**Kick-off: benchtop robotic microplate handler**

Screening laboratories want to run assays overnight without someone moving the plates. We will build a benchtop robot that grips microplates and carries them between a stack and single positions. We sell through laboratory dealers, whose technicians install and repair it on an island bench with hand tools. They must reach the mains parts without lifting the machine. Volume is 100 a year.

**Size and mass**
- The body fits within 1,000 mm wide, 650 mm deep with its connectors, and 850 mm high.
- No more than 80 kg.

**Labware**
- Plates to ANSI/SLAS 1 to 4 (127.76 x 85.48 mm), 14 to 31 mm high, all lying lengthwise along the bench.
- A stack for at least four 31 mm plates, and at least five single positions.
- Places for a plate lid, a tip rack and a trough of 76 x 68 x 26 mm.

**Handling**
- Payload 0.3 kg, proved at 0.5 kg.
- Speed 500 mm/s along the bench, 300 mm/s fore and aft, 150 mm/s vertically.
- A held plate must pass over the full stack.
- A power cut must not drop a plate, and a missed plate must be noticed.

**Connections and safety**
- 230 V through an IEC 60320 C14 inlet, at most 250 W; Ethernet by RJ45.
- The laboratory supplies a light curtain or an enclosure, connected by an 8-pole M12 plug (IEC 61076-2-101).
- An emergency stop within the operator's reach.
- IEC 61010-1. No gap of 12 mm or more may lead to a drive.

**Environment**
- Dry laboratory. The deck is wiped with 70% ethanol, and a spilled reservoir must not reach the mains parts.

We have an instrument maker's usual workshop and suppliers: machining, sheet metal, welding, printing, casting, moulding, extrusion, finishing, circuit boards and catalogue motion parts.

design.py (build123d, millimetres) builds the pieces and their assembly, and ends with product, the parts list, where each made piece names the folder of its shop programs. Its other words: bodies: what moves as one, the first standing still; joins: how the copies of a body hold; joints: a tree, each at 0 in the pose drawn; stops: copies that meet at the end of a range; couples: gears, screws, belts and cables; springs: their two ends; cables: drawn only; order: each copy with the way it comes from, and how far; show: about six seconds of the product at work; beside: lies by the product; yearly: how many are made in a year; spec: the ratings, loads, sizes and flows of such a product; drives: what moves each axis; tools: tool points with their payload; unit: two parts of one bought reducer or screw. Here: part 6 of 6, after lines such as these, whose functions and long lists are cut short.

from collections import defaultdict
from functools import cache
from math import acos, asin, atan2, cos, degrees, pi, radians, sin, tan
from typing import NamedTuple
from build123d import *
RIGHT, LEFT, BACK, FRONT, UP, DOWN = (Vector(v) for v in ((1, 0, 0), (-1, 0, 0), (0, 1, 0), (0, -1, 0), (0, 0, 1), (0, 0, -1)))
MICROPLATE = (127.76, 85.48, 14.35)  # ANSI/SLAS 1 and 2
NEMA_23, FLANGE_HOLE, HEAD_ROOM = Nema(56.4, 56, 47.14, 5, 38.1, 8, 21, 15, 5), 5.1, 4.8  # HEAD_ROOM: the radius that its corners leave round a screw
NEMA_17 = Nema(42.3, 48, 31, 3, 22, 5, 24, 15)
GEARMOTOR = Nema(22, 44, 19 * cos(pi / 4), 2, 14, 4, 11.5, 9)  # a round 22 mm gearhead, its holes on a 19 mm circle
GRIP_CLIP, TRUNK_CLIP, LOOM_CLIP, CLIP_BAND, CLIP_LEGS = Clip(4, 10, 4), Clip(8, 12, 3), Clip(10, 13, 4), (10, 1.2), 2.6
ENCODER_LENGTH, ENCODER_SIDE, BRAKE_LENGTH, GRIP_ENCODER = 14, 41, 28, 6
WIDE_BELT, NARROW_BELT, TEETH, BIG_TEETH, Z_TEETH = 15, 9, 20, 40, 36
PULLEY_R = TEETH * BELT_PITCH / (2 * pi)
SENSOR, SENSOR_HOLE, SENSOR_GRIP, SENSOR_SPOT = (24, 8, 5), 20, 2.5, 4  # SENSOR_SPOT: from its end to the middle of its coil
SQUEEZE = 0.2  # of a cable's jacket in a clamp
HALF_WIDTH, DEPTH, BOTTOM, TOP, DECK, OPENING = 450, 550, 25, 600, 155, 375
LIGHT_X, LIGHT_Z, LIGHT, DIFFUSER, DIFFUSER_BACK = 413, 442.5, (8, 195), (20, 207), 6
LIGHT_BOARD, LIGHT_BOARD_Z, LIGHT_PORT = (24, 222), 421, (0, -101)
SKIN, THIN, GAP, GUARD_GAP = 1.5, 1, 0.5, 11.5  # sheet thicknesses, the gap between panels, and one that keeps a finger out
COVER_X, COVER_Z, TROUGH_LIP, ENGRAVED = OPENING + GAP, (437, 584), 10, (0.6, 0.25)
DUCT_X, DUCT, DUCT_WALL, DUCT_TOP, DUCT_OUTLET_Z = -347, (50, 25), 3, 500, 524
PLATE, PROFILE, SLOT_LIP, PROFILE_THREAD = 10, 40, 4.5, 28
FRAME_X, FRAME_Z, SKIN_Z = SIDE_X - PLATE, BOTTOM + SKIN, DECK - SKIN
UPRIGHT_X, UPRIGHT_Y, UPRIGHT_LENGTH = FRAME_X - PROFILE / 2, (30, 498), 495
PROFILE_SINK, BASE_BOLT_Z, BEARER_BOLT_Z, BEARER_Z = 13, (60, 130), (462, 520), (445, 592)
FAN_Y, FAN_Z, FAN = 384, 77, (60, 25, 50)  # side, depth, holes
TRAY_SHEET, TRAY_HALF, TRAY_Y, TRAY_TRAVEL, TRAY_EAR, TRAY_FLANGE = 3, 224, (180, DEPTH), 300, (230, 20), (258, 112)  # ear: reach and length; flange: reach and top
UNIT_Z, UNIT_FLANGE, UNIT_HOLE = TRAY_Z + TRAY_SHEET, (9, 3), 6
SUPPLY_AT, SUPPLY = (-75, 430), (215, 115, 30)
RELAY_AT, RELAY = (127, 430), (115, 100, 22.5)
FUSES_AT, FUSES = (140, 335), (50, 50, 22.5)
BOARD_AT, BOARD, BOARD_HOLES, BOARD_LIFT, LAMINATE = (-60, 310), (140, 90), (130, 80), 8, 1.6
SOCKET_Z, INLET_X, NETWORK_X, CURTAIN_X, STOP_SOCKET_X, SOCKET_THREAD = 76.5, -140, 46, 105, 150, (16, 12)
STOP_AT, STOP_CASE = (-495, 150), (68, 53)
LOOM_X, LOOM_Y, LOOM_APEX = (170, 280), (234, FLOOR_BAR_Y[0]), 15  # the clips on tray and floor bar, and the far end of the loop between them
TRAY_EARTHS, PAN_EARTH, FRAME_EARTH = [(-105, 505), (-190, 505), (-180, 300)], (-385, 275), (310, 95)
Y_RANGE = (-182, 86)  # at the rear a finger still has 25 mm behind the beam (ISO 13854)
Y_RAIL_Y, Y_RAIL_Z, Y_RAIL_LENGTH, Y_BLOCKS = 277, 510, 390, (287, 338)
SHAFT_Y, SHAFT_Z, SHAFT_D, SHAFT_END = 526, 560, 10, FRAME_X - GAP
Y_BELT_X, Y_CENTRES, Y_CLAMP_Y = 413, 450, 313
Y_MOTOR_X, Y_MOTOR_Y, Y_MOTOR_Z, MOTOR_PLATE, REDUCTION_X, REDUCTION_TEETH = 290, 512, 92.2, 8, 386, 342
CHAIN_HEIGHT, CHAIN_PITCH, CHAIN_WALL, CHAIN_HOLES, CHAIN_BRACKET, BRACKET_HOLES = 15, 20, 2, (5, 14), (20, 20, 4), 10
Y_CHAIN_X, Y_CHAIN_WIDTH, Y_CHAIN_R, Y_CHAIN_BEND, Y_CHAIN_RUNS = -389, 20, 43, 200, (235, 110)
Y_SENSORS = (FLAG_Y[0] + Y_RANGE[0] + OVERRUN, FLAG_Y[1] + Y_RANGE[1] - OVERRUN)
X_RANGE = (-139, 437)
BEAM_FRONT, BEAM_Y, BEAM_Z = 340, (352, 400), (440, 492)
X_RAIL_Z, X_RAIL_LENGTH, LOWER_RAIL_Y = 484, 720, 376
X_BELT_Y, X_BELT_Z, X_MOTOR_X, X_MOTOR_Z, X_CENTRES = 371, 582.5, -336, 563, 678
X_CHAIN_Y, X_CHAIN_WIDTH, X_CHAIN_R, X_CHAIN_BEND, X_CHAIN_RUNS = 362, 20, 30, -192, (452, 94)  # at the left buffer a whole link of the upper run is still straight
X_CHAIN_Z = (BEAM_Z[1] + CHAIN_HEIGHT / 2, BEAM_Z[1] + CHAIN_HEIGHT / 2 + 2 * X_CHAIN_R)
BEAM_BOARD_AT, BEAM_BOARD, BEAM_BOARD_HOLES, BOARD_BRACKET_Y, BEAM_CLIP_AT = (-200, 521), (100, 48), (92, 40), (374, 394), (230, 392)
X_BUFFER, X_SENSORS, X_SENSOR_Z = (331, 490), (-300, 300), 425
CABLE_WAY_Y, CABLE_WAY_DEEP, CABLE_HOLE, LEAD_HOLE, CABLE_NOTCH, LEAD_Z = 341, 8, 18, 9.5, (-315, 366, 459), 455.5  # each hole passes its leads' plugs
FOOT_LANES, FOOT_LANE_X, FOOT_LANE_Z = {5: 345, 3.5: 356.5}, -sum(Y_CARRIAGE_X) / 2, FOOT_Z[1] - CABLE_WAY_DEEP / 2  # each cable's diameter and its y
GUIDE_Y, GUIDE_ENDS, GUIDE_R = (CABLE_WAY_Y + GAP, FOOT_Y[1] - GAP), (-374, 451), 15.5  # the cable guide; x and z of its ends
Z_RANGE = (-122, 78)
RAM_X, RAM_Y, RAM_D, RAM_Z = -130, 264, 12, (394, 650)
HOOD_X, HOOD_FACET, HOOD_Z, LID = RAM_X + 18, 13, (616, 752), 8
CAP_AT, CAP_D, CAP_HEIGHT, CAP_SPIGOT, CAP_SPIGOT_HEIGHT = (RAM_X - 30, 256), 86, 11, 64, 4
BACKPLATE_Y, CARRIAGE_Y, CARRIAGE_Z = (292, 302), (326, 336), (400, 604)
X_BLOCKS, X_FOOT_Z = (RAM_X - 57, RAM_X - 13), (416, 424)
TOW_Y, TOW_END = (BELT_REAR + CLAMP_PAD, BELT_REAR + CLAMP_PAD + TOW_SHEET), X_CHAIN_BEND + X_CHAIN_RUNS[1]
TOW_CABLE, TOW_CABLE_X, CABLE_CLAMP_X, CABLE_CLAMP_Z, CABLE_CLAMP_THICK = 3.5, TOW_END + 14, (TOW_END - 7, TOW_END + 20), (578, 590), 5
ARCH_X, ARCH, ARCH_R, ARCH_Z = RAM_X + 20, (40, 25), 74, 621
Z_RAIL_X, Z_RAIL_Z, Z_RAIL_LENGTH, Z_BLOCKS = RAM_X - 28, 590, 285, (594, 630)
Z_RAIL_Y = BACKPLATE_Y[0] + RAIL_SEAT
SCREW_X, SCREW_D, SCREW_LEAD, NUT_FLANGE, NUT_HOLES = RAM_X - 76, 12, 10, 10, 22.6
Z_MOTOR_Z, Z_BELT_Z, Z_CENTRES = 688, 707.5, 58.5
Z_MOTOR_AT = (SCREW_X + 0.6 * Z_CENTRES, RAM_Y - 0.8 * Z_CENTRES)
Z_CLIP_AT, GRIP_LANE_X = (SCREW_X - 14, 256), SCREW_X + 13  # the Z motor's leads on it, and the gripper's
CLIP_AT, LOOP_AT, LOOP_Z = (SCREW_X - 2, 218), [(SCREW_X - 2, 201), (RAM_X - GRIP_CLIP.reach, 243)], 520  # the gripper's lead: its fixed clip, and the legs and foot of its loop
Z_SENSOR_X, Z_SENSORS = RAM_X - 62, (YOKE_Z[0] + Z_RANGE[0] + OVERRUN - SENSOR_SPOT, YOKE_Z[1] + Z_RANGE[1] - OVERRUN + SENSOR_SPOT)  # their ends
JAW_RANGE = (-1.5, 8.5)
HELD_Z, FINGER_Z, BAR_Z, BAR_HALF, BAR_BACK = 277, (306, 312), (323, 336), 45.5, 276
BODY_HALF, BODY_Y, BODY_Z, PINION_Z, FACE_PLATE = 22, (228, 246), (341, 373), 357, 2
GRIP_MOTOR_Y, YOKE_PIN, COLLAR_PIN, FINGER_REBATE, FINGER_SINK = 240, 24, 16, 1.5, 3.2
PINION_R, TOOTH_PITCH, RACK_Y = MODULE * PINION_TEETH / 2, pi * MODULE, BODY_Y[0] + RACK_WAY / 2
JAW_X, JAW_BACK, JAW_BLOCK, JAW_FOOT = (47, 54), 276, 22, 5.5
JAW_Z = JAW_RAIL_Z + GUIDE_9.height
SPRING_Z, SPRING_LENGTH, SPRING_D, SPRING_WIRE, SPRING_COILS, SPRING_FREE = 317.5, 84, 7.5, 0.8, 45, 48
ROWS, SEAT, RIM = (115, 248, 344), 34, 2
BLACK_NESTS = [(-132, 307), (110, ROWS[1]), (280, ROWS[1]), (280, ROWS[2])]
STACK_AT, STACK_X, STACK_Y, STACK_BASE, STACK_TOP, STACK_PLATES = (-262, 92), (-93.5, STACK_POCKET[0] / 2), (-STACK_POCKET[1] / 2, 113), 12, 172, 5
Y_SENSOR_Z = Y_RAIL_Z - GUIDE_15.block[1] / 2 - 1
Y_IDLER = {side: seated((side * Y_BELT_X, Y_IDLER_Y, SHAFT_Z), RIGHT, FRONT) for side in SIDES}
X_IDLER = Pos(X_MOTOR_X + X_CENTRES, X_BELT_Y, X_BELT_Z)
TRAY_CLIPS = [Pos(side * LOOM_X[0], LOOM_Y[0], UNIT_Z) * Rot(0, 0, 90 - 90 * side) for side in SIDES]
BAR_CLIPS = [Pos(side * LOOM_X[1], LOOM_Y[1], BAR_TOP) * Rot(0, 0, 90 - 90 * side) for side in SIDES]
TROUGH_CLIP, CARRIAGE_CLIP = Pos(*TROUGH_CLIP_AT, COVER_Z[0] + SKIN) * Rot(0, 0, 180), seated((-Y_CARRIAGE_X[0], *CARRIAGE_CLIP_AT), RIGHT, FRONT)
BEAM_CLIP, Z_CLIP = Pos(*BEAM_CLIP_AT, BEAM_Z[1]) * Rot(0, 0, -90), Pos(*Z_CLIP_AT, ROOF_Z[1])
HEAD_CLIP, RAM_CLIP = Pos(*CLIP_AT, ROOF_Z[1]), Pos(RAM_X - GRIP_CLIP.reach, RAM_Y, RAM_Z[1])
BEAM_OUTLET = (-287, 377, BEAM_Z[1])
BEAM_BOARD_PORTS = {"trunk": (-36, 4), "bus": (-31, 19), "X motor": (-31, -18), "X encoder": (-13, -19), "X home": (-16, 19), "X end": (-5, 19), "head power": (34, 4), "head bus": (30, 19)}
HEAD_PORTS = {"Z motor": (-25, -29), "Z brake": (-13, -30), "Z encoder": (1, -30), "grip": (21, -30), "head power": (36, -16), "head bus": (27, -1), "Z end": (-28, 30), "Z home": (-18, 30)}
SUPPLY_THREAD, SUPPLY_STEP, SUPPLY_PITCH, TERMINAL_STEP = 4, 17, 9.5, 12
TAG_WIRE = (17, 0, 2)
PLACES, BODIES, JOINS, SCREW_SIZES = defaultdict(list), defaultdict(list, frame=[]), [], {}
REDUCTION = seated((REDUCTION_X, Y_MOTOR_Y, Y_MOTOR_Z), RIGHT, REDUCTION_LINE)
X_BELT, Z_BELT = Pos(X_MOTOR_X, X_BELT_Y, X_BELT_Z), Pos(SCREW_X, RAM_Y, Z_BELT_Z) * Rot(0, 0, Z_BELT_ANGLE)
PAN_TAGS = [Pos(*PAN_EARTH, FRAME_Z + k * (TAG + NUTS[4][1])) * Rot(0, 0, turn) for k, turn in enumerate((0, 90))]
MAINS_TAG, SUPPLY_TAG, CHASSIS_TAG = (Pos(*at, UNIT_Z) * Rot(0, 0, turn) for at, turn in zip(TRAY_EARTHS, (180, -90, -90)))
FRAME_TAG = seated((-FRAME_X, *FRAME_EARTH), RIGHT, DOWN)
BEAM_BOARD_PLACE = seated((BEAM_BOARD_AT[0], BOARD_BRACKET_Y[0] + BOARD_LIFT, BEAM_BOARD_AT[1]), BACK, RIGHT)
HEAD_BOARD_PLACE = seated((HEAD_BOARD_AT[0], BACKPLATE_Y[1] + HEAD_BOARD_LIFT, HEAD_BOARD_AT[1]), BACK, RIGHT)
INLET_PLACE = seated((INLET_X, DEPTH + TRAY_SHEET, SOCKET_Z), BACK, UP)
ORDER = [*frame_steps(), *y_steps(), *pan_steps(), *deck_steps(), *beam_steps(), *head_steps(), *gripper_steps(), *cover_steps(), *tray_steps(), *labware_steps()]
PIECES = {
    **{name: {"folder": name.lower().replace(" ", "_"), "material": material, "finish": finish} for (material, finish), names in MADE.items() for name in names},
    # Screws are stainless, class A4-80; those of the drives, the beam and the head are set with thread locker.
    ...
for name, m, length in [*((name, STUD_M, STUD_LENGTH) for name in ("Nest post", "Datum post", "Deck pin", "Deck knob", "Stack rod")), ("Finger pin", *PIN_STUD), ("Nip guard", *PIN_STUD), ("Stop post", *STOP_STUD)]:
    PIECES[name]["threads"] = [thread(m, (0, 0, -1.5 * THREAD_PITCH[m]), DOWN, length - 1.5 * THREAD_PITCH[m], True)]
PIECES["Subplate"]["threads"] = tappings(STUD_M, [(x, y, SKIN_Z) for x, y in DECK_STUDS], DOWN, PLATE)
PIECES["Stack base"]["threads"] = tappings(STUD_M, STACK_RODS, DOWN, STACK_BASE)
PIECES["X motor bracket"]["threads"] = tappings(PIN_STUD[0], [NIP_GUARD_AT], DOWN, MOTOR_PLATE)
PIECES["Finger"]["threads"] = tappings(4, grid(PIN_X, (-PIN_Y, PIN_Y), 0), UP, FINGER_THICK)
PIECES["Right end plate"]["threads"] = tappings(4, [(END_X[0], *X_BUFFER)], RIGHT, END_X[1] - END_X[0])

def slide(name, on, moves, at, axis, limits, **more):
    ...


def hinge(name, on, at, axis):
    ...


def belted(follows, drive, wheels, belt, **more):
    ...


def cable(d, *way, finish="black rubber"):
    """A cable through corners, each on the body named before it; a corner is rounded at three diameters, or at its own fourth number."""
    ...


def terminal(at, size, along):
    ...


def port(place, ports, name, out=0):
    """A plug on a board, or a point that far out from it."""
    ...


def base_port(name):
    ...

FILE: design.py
def beam_port(name, out=12.4):
    return [port(BEAM_BOARD_PLACE, BEAM_BOARD_PORTS, name, k) for k in (0, out)]


def head_port(name, out=12.4):
    return [port(HEAD_BOARD_PLACE, HEAD_PORTS, name, k) for k in (0, out)]


def level(point, z):
    return *point[:2], z


def link(d, a, b, z, **more):
    """A lead between two terminals on the tray."""
    return cable(d, "frame", a, level(a, z), level(b, z), b, **more)


def from_socket(x, **more):
    end = terminal(RELAY_AT, RELAY, x - RELAY_AT[0])
    return cable(4, "frame", (x, DEPTH + TRAY_SHEET - SOCKET_THREAD[1], SOCKET_Z), level(end, SOCKET_Z), end, **more)


def wire_of(tag, out=0):
    return tuple((tag * Pos(TAG_WIRE) * Pos(out, 0, 0)).position)


def bond(*way):
    return cable(2.5, "frame", *way, finish="green plastic")


def in_clip(clip, place, lane):
    """A lane (across, up) in a P-clip's bore."""
    return tuple((place * Pos(lane[0], 0, lane[1] + clip.bore / 2 + CLIP_BAND[1])).position)


def service_loop(side, lane, start, leave):
    """From y = start through the tray's clip, round the loop that rolls as the tray is drawn, and through the floor bar's clip to y = leave."""
    (x0, _, z0), (x1, _, z1) = (in_clip(LOOM_CLIP, places[side < 0], (k * lane[0], lane[1])) for places, k in ((TRAY_CLIPS, 1), (BAR_CLIPS, -1)))
    apex, radius = LOOM_APEX + lane[0], abs(x1 - x0) / 2 - 1
    return [(x0, start, z0), (x0, apex, z0, radius), (x1, apex, z1, radius), (x1, leave, z1)]


def off_tray(name, side, lane, start, z, leave):
    """From a plug of the controller, over its neighbours at z and down into the loom."""
    loop, plug = service_loop(side, LOOM_LANES[lane], start, leave), base_port(name)
    forward = [(plug[0], start, z)] if plug[1] - start > 16 else []
    return ["frame", plug, level(plug, z), *forward, level(loop[0], z), *loop]


def to_beam(d, x, lane, duct_y):
    """The way up the duct, through the Y chain between its two clips, and down the cable guide into the beam's foot; x is its lane in the chain, and lane that in the clips."""
    low, bend, end, y = COVER_Z[0] + SKIN + CHAIN_HEIGHT / 2, Y_CHAIN_BEND - Y_CHAIN_R, Y_CHAIN_BEND + Y_CHAIN_RUNS[0], FOOT_LANES[d]
    high, under, fixed, moving = low + 2 * Y_CHAIN_R, 102 - 4 * d, *(in_clip(TRUNK_CLIP, place, (lane, 0)) for place in (TROUGH_CLIP, CARRIAGE_CLIP))
    return [(DUCT_X, 480, under), (DUCT_X, duct_y, under), (DUCT_X, duct_y, DUCT_OUTLET_Z), (x, duct_y, DUCT_OUTLET_Z), (fixed[0], duct_y - 36, fixed[2]), (fixed[0], fixed[1] - 9, fixed[2]), (x, end + 5, low), (x, end, low),
            "beam", (x, bend, low, Y_CHAIN_R), (x, bend, high, Y_CHAIN_R), (x, moving[1], high), level(moving, moving[2] + 10), level(moving, moving[2] - 9),
            (FOOT_LANE_X, y, GUIDE_ENDS[1] + 4), (FOOT_LANE_X, y, FOOT_LANE_Z, GUIDE_R)]


def outlet(lane, z):
    return BEAM_OUTLET[0] + OUTLET_LANES[lane][0], BEAM_OUTLET[1] + OUTLET_LANES[lane][1], z

def to_head(name, k, turn_y):
    """From the beam board along the beam's back, through the X chain, up the tow arm's clamp and over the arch; k is 1 for the outer of the two cables and -1 for the inner."""
    _, rear, z = in_clip(TRUNK_CLIP, BEAM_CLIP, (-1.9 * k, 0))
    x, y = TOW_CABLE_X + k * TOW_CABLE / 2, TOW_Y[1] + (TOW_CABLE - SQUEEZE) / 2
    lane, turn, radius, plug = X_CHAIN_Y - 3.5 * k, X_CHAIN_BEND + X_CHAIN_RUNS[0] + 28 + 2.5 * k, ARCH_R - 4 + 2 * k, head_port(name, turn_y)
    back, top, slot = CARRIAGE_Y[1] + radius, ARCH_Z + radius, RAM_X + 5
    return cable(TOW_CABLE, "beam", *beam_port(name, 11.5), (BEAM_BOARD_AT[0] + 80, rear, z), (turn, rear, z), (turn, lane, X_CHAIN_Z[0]),
                 "head", *[(X_CHAIN_BEND - X_CHAIN_R, lane, height, X_CHAIN_R) for height in X_CHAIN_Z], (x, lane, X_CHAIN_Z[1]), (x, y, X_CHAIN_Z[1]), (x, y, CABLE_CLAMP_Z[1] + 6 + k),
                 (x - 13, y, TOP + 7 + k), (x - 21, back, ARCH_Z + 3), (slot, back, top, 56), (slot, plug[1][1], top), *plug[::-1])


def x_sensor_lead(name, x, rear):
    front, (plug, out), up, low = BEAM_Y[0] - SENSOR[2] / 2, beam_port(name, rear), outlet(name, LEAD_Z), BEAM_Z[1] + 5.5
    return cable(2, "beam", (x, front, X_SENSOR_Z + SENSOR[0]), (x, front, LEAD_Z), (x, BEAM_Y[0] + 13, LEAD_Z), up, level(up, low), (up[0] + 22, out[1], low), (out[0] - 10, out[1], low), out, plug, finish="grey rubber")


def z_motor_lead(name, d, lane, out, y, z):
    """From its plug round the backplate's edge, through its lane in the clip on the pulley guard, and down beyond the belt."""
    plug, (x, _, over) = head_port(name, out), in_clip(TRUNK_CLIP, Z_CLIP, lane)
    return cable(d, "head", *plug, (x, plug[1][1], over), (x, y, over), (x, y, z), (Z_MOTOR_AT[0] - ENCODER_SIDE / 2, y, z))


def z_sensor_lead(name, z, through):
    plug, front = head_port(name, 9), BACKPLATE_Y[0] - SENSOR[2] / 2
    return cable(2, "head", *plug, level(plug[1], through), (Z_SENSOR_X, front, through), (Z_SENSOR_X, front, z), finish="grey rubber")


def y_sensor_lead(name, lane, start, z, y, *way):
    """Way leads from the loom to the foot of the left upright that the lead climbs."""
    x, beside, under = SENSOR[2] / 2 - FRAME_X, -FRAME_X - PLATE / 2, BEARER_Z[0] - 9
    return cable(2, *off_tray(name, -1, lane, start, z, 258), *way, level(way[-1], under - 12), (beside, way[-1][1], under), (beside, y + (-35 if name == "Y home" else 35), under), (x, y, under),
                 (x, y, Y_SENSOR_Z - SENSOR[0]), finish="grey rubber")


def grip_lead():
    """Plugged at both ends and clipped at both legs of its loop, whose foot moves half as far as the ram."""
    plug, fixed, moving = head_port("grip"), in_clip(GRIP_CLIP, HEAD_CLIP, (0, 0)), in_clip(GRIP_CLIP, RAM_CLIP, (0, 0))
    over, radius = fixed[2], (Vector(LOOP_AT[0]) - Vector(LOOP_AT[1])).length / 2
    back, top = GRIP_MOTOR_Y + GEARMOTOR.length + GRIP_ENCODER / 2, PINION_Z + GEARMOTOR.side / 2 + 2
    return cable(GRIP_CLIP.bore, "head", *plug, (GRIP_LANE_X, plug[1][1], over), (GRIP_LANE_X, Z_CLIP_AT[1] - 6, over), (CLIP_AT[0], CLIP_AT[1] + 12, over), (*LOOP_AT[0], over), (*LOOP_AT[0], LOOP_Z, radius),
                 "ram", (*LOOP_AT[1], LOOP_Z, radius), (*LOOP_AT[1], moving[2]), (moving[0], back, moving[2]), (moving[0], back, top + 32), (RAM_X, back, top + 12), (RAM_X, back, top))


LOOM_LANES = [(0, -2.45), (-2.3, 1.9), (3.3, 0.2), (0.6, 1.4), (1.4, 3.4)]  # for cables of 5, 3.5, 2.5, 2 and 2
OUTLET_LANES = {"trunk": (-3, -0.5), "bus": (-0.5, 5), "X home": (3, -2), "X end": (5, 1.5)}
SUPPLY_TERMINALS = {name: (SUPPLY_AT[0] - (SUPPLY[0] - SUPPLY_STEP) / 2, SUPPLY_AT[1] + k * SUPPLY_PITCH, UNIT_Z + SUPPLY[2] / 2) for name, k in (("live", 4), ("neutral", 3), ("earth", 2), ("logic", -3), ("motors", -4))}
LIVE, NEUTRAL, EARTH = ([tuple((INLET_PLACE * Pos(u, v, -32 - out)).position) for out in (0, 16)] for u, v in ((7, -15.5), (-7, -15.5), (0, -11.5)))
BESIDE_SUPPLY, OVER_STEP = TRAY_EARTHS[1][0], 74
JACK = (BOARD_AT[0] + BOARD[0] / 2, BOARD_AT[1], base_port("network")[2] + 6)
Y_ENCODER_X, X_ENCODER_Z, TRUNK_PLUG = Y_MOTOR_X - NEMA_23.length - ENCODER_LENGTH / 2, X_MOTOR_Z - NEMA_23.length - ENCODER_LENGTH / 2, beam_port("trunk", 4)[1]
STOP_LEAD_Y, POST_LANE = DEPTH + 50, (388, 6, 96)

# Supply rails
#   230 V, 1.5 A: inlet with fuse (T 4 A) and two-pole switch, to the power supply. All of it rides on the tray, under the drip cover; earth goes to a stud in the tray first.
#     From the tray, the supply and the pan have an earth lead each, and from the pan the frame; the other panels are bonded by their screws, whose seats are left bare.
#   24 V logic, 1 A, fused on the controller: it makes 5 V, 0.5 A, and feeds the fan, the light bar, the safety relay's input, and by the bus the drivers' logic and the six sensors.
#   24 V motors, 7.5 A peak: power supply, fuse block, safety relay, controller. T 3.15 A guards the contacts for Y, and T 5 A those for the beam; the drivers limit their own inrush.
#     The stop button's two channels open the relay. The contacts of the laboratory's light curtain or enclosure, on the other M12 socket, lie in series with them: the head moves in the open.
# Each driver sits on the board next to its motor and closes its loop there, so only two cables flex in each chain, at 8.5 diameters: power, and a screened CAN bus with the logic rail (2 x 2 x 0.14 mm2).
#   Y motor (3 A, 4 x 0.5 mm2), its differential encoder and the Y sensors: the driver on the controller, a lead each.
#   Trunk, 5 A (2 x 0.75 mm2), and bus: controller, duct, Y chain, beam board. X motor (3 A), its encoder and the X sensors: the driver there, a lead each.
#   Head power, 2.5 A (2 x 0.34 mm2) behind its own fuse, and bus: beam board, X chain, arch, head board. Z motor (2 A), its encoder, its brake (0.3 A from the motor rail, so it closes when that drops)
#     and the Z sensors: the Z driver there, a lead each. Grip motor (0.6 A) and its Hall encoder with their own supply and return: the grip driver, one lead of 8 x 0.08 mm2 at 10 diameters.
#   Each driver has its own enable, torque limit, position and alarm on the bus. Let go, the jaws close by their spring: on a plate, or 1.5 further on their stop, which homes them and shows a missed plate.
# The limit sensors lie on their drivers' limit inputs, and trip beyond the working travel. At the stack the head stands 14 mm from the left housing: X creeps over its last 15 mm, at a 40 N limit.
# The chains' links open, and the beam's holes pass the plugs, so each lead goes in finished.
CABLES = [
    cable(2.5, "frame", *LIVE, level(SUPPLY_TERMINALS["live"], LIVE[0][2]), SUPPLY_TERMINALS["live"], finish="brown plastic"),
    cable(2.5, "frame", *NEUTRAL, (BESIDE_SUPPLY, NEUTRAL[1][1] - 8, OVER_STEP), (BESIDE_SUPPLY, SUPPLY_TERMINALS["neutral"][1], OVER_STEP), level(SUPPLY_TERMINALS["neutral"], OVER_STEP), SUPPLY_TERMINALS["neutral"], finish="blue plastic"),
    bond(*EARTH, level(EARTH[1], wire_of(MAINS_TAG)[2]), wire_of(MAINS_TAG)),
    bond(wire_of(SUPPLY_TAG), *[(BESIDE_SUPPLY, SUPPLY_TERMINALS["earth"][1], z) for z in (wire_of(SUPPLY_TAG)[2], OVER_STEP)], level(SUPPLY_TERMINALS["earth"], OVER_STEP), SUPPLY_TERMINALS["earth"]),
    bond(wire_of(CHASSIS_TAG), wire_of(CHASSIS_TAG, 12), *service_loop(-1, LOOM_LANES[2], 246, 252), wire_of(PAN_TAGS[0], 96), wire_of(PAN_TAGS[0])),
    bond(wire_of(PAN_TAGS[1]), wire_of(PAN_TAGS[1], 18), level(wire_of(FRAME_TAG), wire_of(PAN_TAGS[1])[2]), wire_of(FRAME_TAG)),
    link(4, SUPPLY_TERMINALS["logic"], base_port("supply"), 82, finish="red plastic"),
    link(5, SUPPLY_TERMINALS["motors"], terminal(FUSES_AT, FUSES, -12), 92, finish="red plastic"),
    link(5, terminal(FUSES_AT, FUSES, 12), terminal(RELAY_AT, RELAY, 40), 84, finish="red plastic"),
    link(5, terminal(RELAY_AT, RELAY, -47), base_port("motors"), 86.8, finish="red plastic"),
    link(3, terminal(RELAY_AT, RELAY, -34), base_port("relay"), 86.8),
    *(from_socket(x, finish="yellow plastic") for x in (CURTAIN_X, STOP_SOCKET_X)),
    cable(5, "frame", (STOP_AT[0], STOP_AT[1] + STOP_CASE[0] / 2, 12), (STOP_AT[0], STOP_AT[1] + 60, 12), (STOP_AT[0], STOP_AT[1] + 110, 3), (STOP_AT[0], STOP_LEAD_Y, 3, 80), (STOP_SOCKET_X, STOP_LEAD_Y, 3, 30),
          (STOP_SOCKET_X, STOP_LEAD_Y, SOCKET_Z, 30), (STOP_SOCKET_X, DEPTH + TRAY_SHEET + 2, SOCKET_Z), finish="yellow plastic"),
    cable(5, "frame", (NETWORK_X, DEPTH + TRAY_SHEET - 30, SOCKET_Z), (NETWORK_X, SUPPLY_AT[1], SOCKET_Z), (NETWORK_X, *JACK[1:]), JACK, finish="grey rubber"),
    cable(5, *off_tray("Y motor", 1, 0, 273, 84, 330), (Y_ENCODER_X + 18, 410, Y_MOTOR_Z), (Y_ENCODER_X + 18, Y_MOTOR_Y - NEMA_23.side / 2, Y_MOTOR_Z)),
    cable(3.5, *off_tray("Y encoder", 1, 1, 260, 89, 300), (Y_ENCODER_X, 380, Y_MOTOR_Z), (Y_ENCODER_X, Y_MOTOR_Y - ENCODER_SIDE / 2, Y_MOTOR_Z), finish="grey rubber"),
    cable(2.5, *off_tray("fan", 1, 2, 253, 72, 270), (LOOM_X[1] - 3, 270, FAN_Z), (FRAME_X - 12, FAN_Y - 60, FAN_Z), (FRAME_X - 12, FAN_Y - FAN[0] / 2, FAN_Z)),
    cable(2, *off_tray("light", 1, 4, 246, 78, 252), (LOOM_X[1], 252, POST_LANE[2]), (POST_LANE[0], 200, POST_LANE[2]), POST_LANE, (LIGHT_X, *POST_LANE[1:]), (LIGHT_X, POST_LANE[1], LIGHT_BOARD_Z + LIGHT_PORT[1] - 4)),
    y_sensor_lead("Y home", 4, 246, 73, Y_SENSORS[0], (-LOOM_X[1], 258, POST_LANE[2]), (-POST_LANE[0], 200, POST_LANE[2]), (-POST_LANE[0], *POST_LANE[1:]), (-UPRIGHT_X, *POST_LANE[1:])),
    y_sensor_lead("Y end", 3, 252, 78, Y_SENSORS[1], (-LOOM_X[1], 275, 76), (-380, 400, 76), (-380, 535, 76), (-UPRIGHT_X, 535, 76)),
    cable(5, *off_tray("trunk", -1, 0, 274, 84, 330), *to_beam(5, Y_CHAIN_X - 3.5, 1.6, 540), (-355, FOOT_LANES[5], FOOT_LANE_Z), (-328, 363, 452), (-312, 366, 452), outlet("trunk", 452), outlet("trunk", TRUNK_PLUG[2]),
          (TRUNK_PLUG[0] - 30, *TRUNK_PLUG[1:]), (TRUNK_PLUG[0] - 12, *TRUNK_PLUG[1:])),
    cable(3.5, *off_tray("bus", -1, 1, 262, 89, 300), *to_beam(3.5, Y_CHAIN_X + 3.5, -2.35, 532.5), (-361, FOOT_LANES[3.5], FOOT_LANE_Z), (-341, 364, 453), (-318, 382, 453), outlet("bus", 453), outlet("bus", beam_port("bus")[0][2]),
          (BEAM_OUTLET[0] + 19, *beam_port("bus")[1][1:]), *beam_port("bus")[::-1], finish="grey rubber"),
    cable(4, "beam", *beam_port("X motor"), *[(x, y, beam_port("X motor")[0][2]) for x, y in ((-275, 396), (-298, X_BELT_Y + 15), (X_MOTOR_X + NEMA_23.side / 2, X_BELT_Y + 15))]),
    cable(3.5, "beam", *beam_port("X encoder"), (-232, 396, 531), (-275, 396, 531), (-298, X_BELT_Y + 16, X_ENCODER_Z), (X_MOTOR_X + ENCODER_SIDE / 2, X_BELT_Y + 16, X_ENCODER_Z), finish="grey rubber"),
    x_sensor_lead("X home", X_SENSORS[0], 8.4),
    x_sensor_lead("X end", X_SENSORS[1], 12.4),
    to_head("head power", 1, 11),
    to_head("head bus", -1, 15.5),
    z_motor_lead("Z motor", 4, (-1.9, -0.6), 12.4, Z_MOTOR_AT[1] + 12, Z_MOTOR_Z - NEMA_17.length + 10),
    z_motor_lead("Z brake", 3, (0.75, 2.3), 16.5, Z_MOTOR_AT[1], Z_MOTOR_Z - NEMA_17.length - BRAKE_LENGTH / 2),
    z_motor_lead("Z encoder", 3.5, (1.95, -1), 11, Z_MOTOR_AT[1] + 6, Z_MOTOR_Z - NEMA_17.length - BRAKE_LENGTH - ENCODER_LENGTH / 2),
    z_sensor_lead("Z end", Z_SENSORS[0] + SENSOR[0], 478),
    z_sensor_lead("Z home", Z_SENSORS[1] - SENSOR[0], 548),
    grip_lead()]

BELT_RATIO, PINION_RATIO, DROP = degrees(1 / PULLEY_R), degrees(1 / PINION_R), DECK + SEAT - HELD_Z
OVER_NEST, OVER_STACK = ({"X": x - RAM_X, "Y": y - RAM_Y} for x, y in (BLACK_NESTS[0], STACK_AT))
product = {
    "name": "Benchtop robotic microplate handler",
    "yearly": 100,
    "pieces": PIECES,
    "bodies": dict(BODIES),
    "joins": JOINS,
    "beside": ["Stop button-1", "Stop button head-1"],  # on its lead, the stop is set down where the operator stands
    "joints": [
        slide("Y", "frame", "beam", (0, Y_CLAMP_Y, Y_RAIL_Z), BACK, Y_RANGE, after={"Z": 70}),  # a held plate must pass over the stack
        slide("X", "beam", "head", (sum(X_BLOCKS) / 2, BEAM_Y[0], X_RAIL_Z), RIGHT, X_RANGE),
        slide("Z", "head", "ram", (Z_RAIL_X, Z_RAIL_Y, sum(Z_BLOCKS) / 2), UP, Z_RANGE, after=OVER_STACK),  # only the stack takes the whole stroke
        slide("grip", "ram", "right jaw", (RAM_X + JAW_BLOCK, RAM_Y, JAW_Z), RIGHT, JAW_RANGE, after={"plate": 20}),  # empty jaws close further than on a plate, which the encoder tells
        slide("left jaw", "ram", "left jaw", (RAM_X - JAW_BLOCK, RAM_Y, JAW_Z), LEFT, JAW_RANGE),
        # The plate has no guide: the pads clamp it, and the open jaws leave it in a nest
        slide("plate", "ram", "plate", (RAM_X, RAM_Y, HELD_Z), DOWN, (0, -DROP), comes_out=True, holds_by=["Grip pad-1", "Microplate-3"], after={**OVER_NEST, "grip": 8}),
        hinge("cross shaft", "frame", (0, SHAFT_Y, SHAFT_Z), RIGHT),
        hinge("Y rotor", "frame", REDUCTION.position, RIGHT),
        hinge("right idler", "frame", Y_IDLER[1].position, RIGHT),
        hinge("left idler", "frame", Y_IDLER[-1].position, RIGHT),
        hinge("X rotor", "beam", X_BELT.position, UP),
        hinge("X idler", "beam", X_IDLER.position, UP),
        hinge("ball screw", "head", Z_BELT.position, UP),
        hinge("Z rotor", "head", (*Z_MOTOR_AT, Z_BELT_Z), UP),
        hinge("pinion", "ram", (RAM_X, RACK_Y, PINION_Z), BACK)],
    "stops": [{"joint": joint, "at": at, "between": pair} for joint, at, pair in (
        ("Y", Y_RANGE[0], ["Right Y carriage-1", "Buffer-1"]), ("Y", Y_RANGE[1], ["Right Y carriage-1", "Buffer-2"]),
        ("X", X_RANGE[1], ["Right column cheek-1", "Buffer-5"]), ("X", X_RANGE[0], ["Left column cheek-1", "Buffer-6"]),
        ("Z", Z_RANGE[0], ["Yoke-1", "Buffer-7"]), ("Z", Z_RANGE[1], ["Ball nut-1", "Buffer-8"]),
        ("grip", JAW_RANGE[0], ["Right jaw-1", "Cross bar-1"]), ("grip", JAW_RANGE[1], ["Cap screw M2x4-1", "Gripper face-1"]))],
    "couples": [
        belted("cross shaft", "Y", ["Y pulley-1", "Y belt clamp-1"], "Y belt-1", ratio=BELT_RATIO),
        belted("Y rotor", "cross shaft", ["Y motor pulley-1", "Y wheel-1"], "Reduction belt-1", ratio=BIG_TEETH / TEETH),
        belted("right idler", "cross shaft", ["Idler-1", "Y pulley-1"], "Y belt-1"),
        belted("left idler", "cross shaft", ["Idler-2", "Y pulley-2"], "Y belt-2"),
        belted("X rotor", "X", ["X pulley-1", "X belt clamp-1"], "X belt-1", ratio=-BELT_RATIO),
        belted("X idler", "X rotor", ["Idler-3", "X pulley-1"], "X belt-1"),
        {"follows": "ball screw", "drive": "Z", "ratio": -360 / SCREW_LEAD, "between": ["Ball screw-1", "Ball nut-1"], "unit": True},
        belted("Z rotor", "ball screw", ["Z motor pulley-1", "Z screw pulley-1"], "Z belt-1", ratio=1),
        {"follows": "pinion", "drive": "grip", "ratio": PINION_RATIO, "between": ["Pinion-1", "Rack-1"]},
        {"follows": "left jaw", "drive": "pinion", "ratio": 1 / PINION_RATIO, "between": ["Rack-2", "Pinion-1"]}],
    "springs": [{"copy": "Jaw spring-1", "from": ["left jaw", [RAM_X - SPRING_LENGTH / 2, RAM_Y, SPRING_Z]], "to": ["right jaw", [RAM_X + SPRING_LENGTH / 2, RAM_Y, SPRING_Z]]}],
    # Y, X and Z are rated at half of their motor's holding torque or less. The grip is rated at its gearmotor's continuous torque, for both racks together; spring and friction take 42 N of it.
    "drives": [
        {"joint": "Y", "by": ["Axis motor-1", "Axis motor shaft-1"], "rated": 120, "peak": 200, "speed": 300},
        {"joint": "X", "by": ["Axis motor-2", "Axis motor shaft-2"], "rated": 60, "peak": 100, "speed": 500},
        {"joint": "Z", "by": ["Z motor-1", "Z motor shaft-1"], "rated": 110, "peak": 250, "speed": 150, "brake": True},
        {"joint": "grip", "by": ["Grip motor-1", "Grip motor shaft-1"], "rated": 70, "peak": 100, "speed": 30}],
    "tools": [{"on": "Cross bar-1", "at": [RAM_X, RAM_Y, HELD_Z + MICROPLATE[2] / 2], "payload_kg": 0.3}],
    "cables": CABLES,
    "order": ORDER,
    "show": [
        {"light": True, "seconds": 0.2},
        {"move": {"Z": 60}, "seconds": 0.6},
        {"move": {"X": 240, "Y": -149}, "seconds": 1.1},
        {"move": {"X": 400, "Y": 60}, "seconds": 1},
        {"move": OVER_NEST, "seconds": 1.2},
        {"move": {"Z": DROP}, "seconds": 1.1},
        {"move": {"grip": 8}, "seconds": 0.4},
        {"move": {"Z": 0, "plate": -DROP}, "seconds": 0.8}],
    "spec": {"size": [None, DEPTH, HOOD_Z[1] + CAP_HEIGHT], "grams": 65000, "volts": 230, "watts": 250,
             "loads": [{"on": "Cross bar-1", "newtons": 5, "way": list(DOWN), "at": [RAM_X, RAM_Y, HELD_Z]}]}}
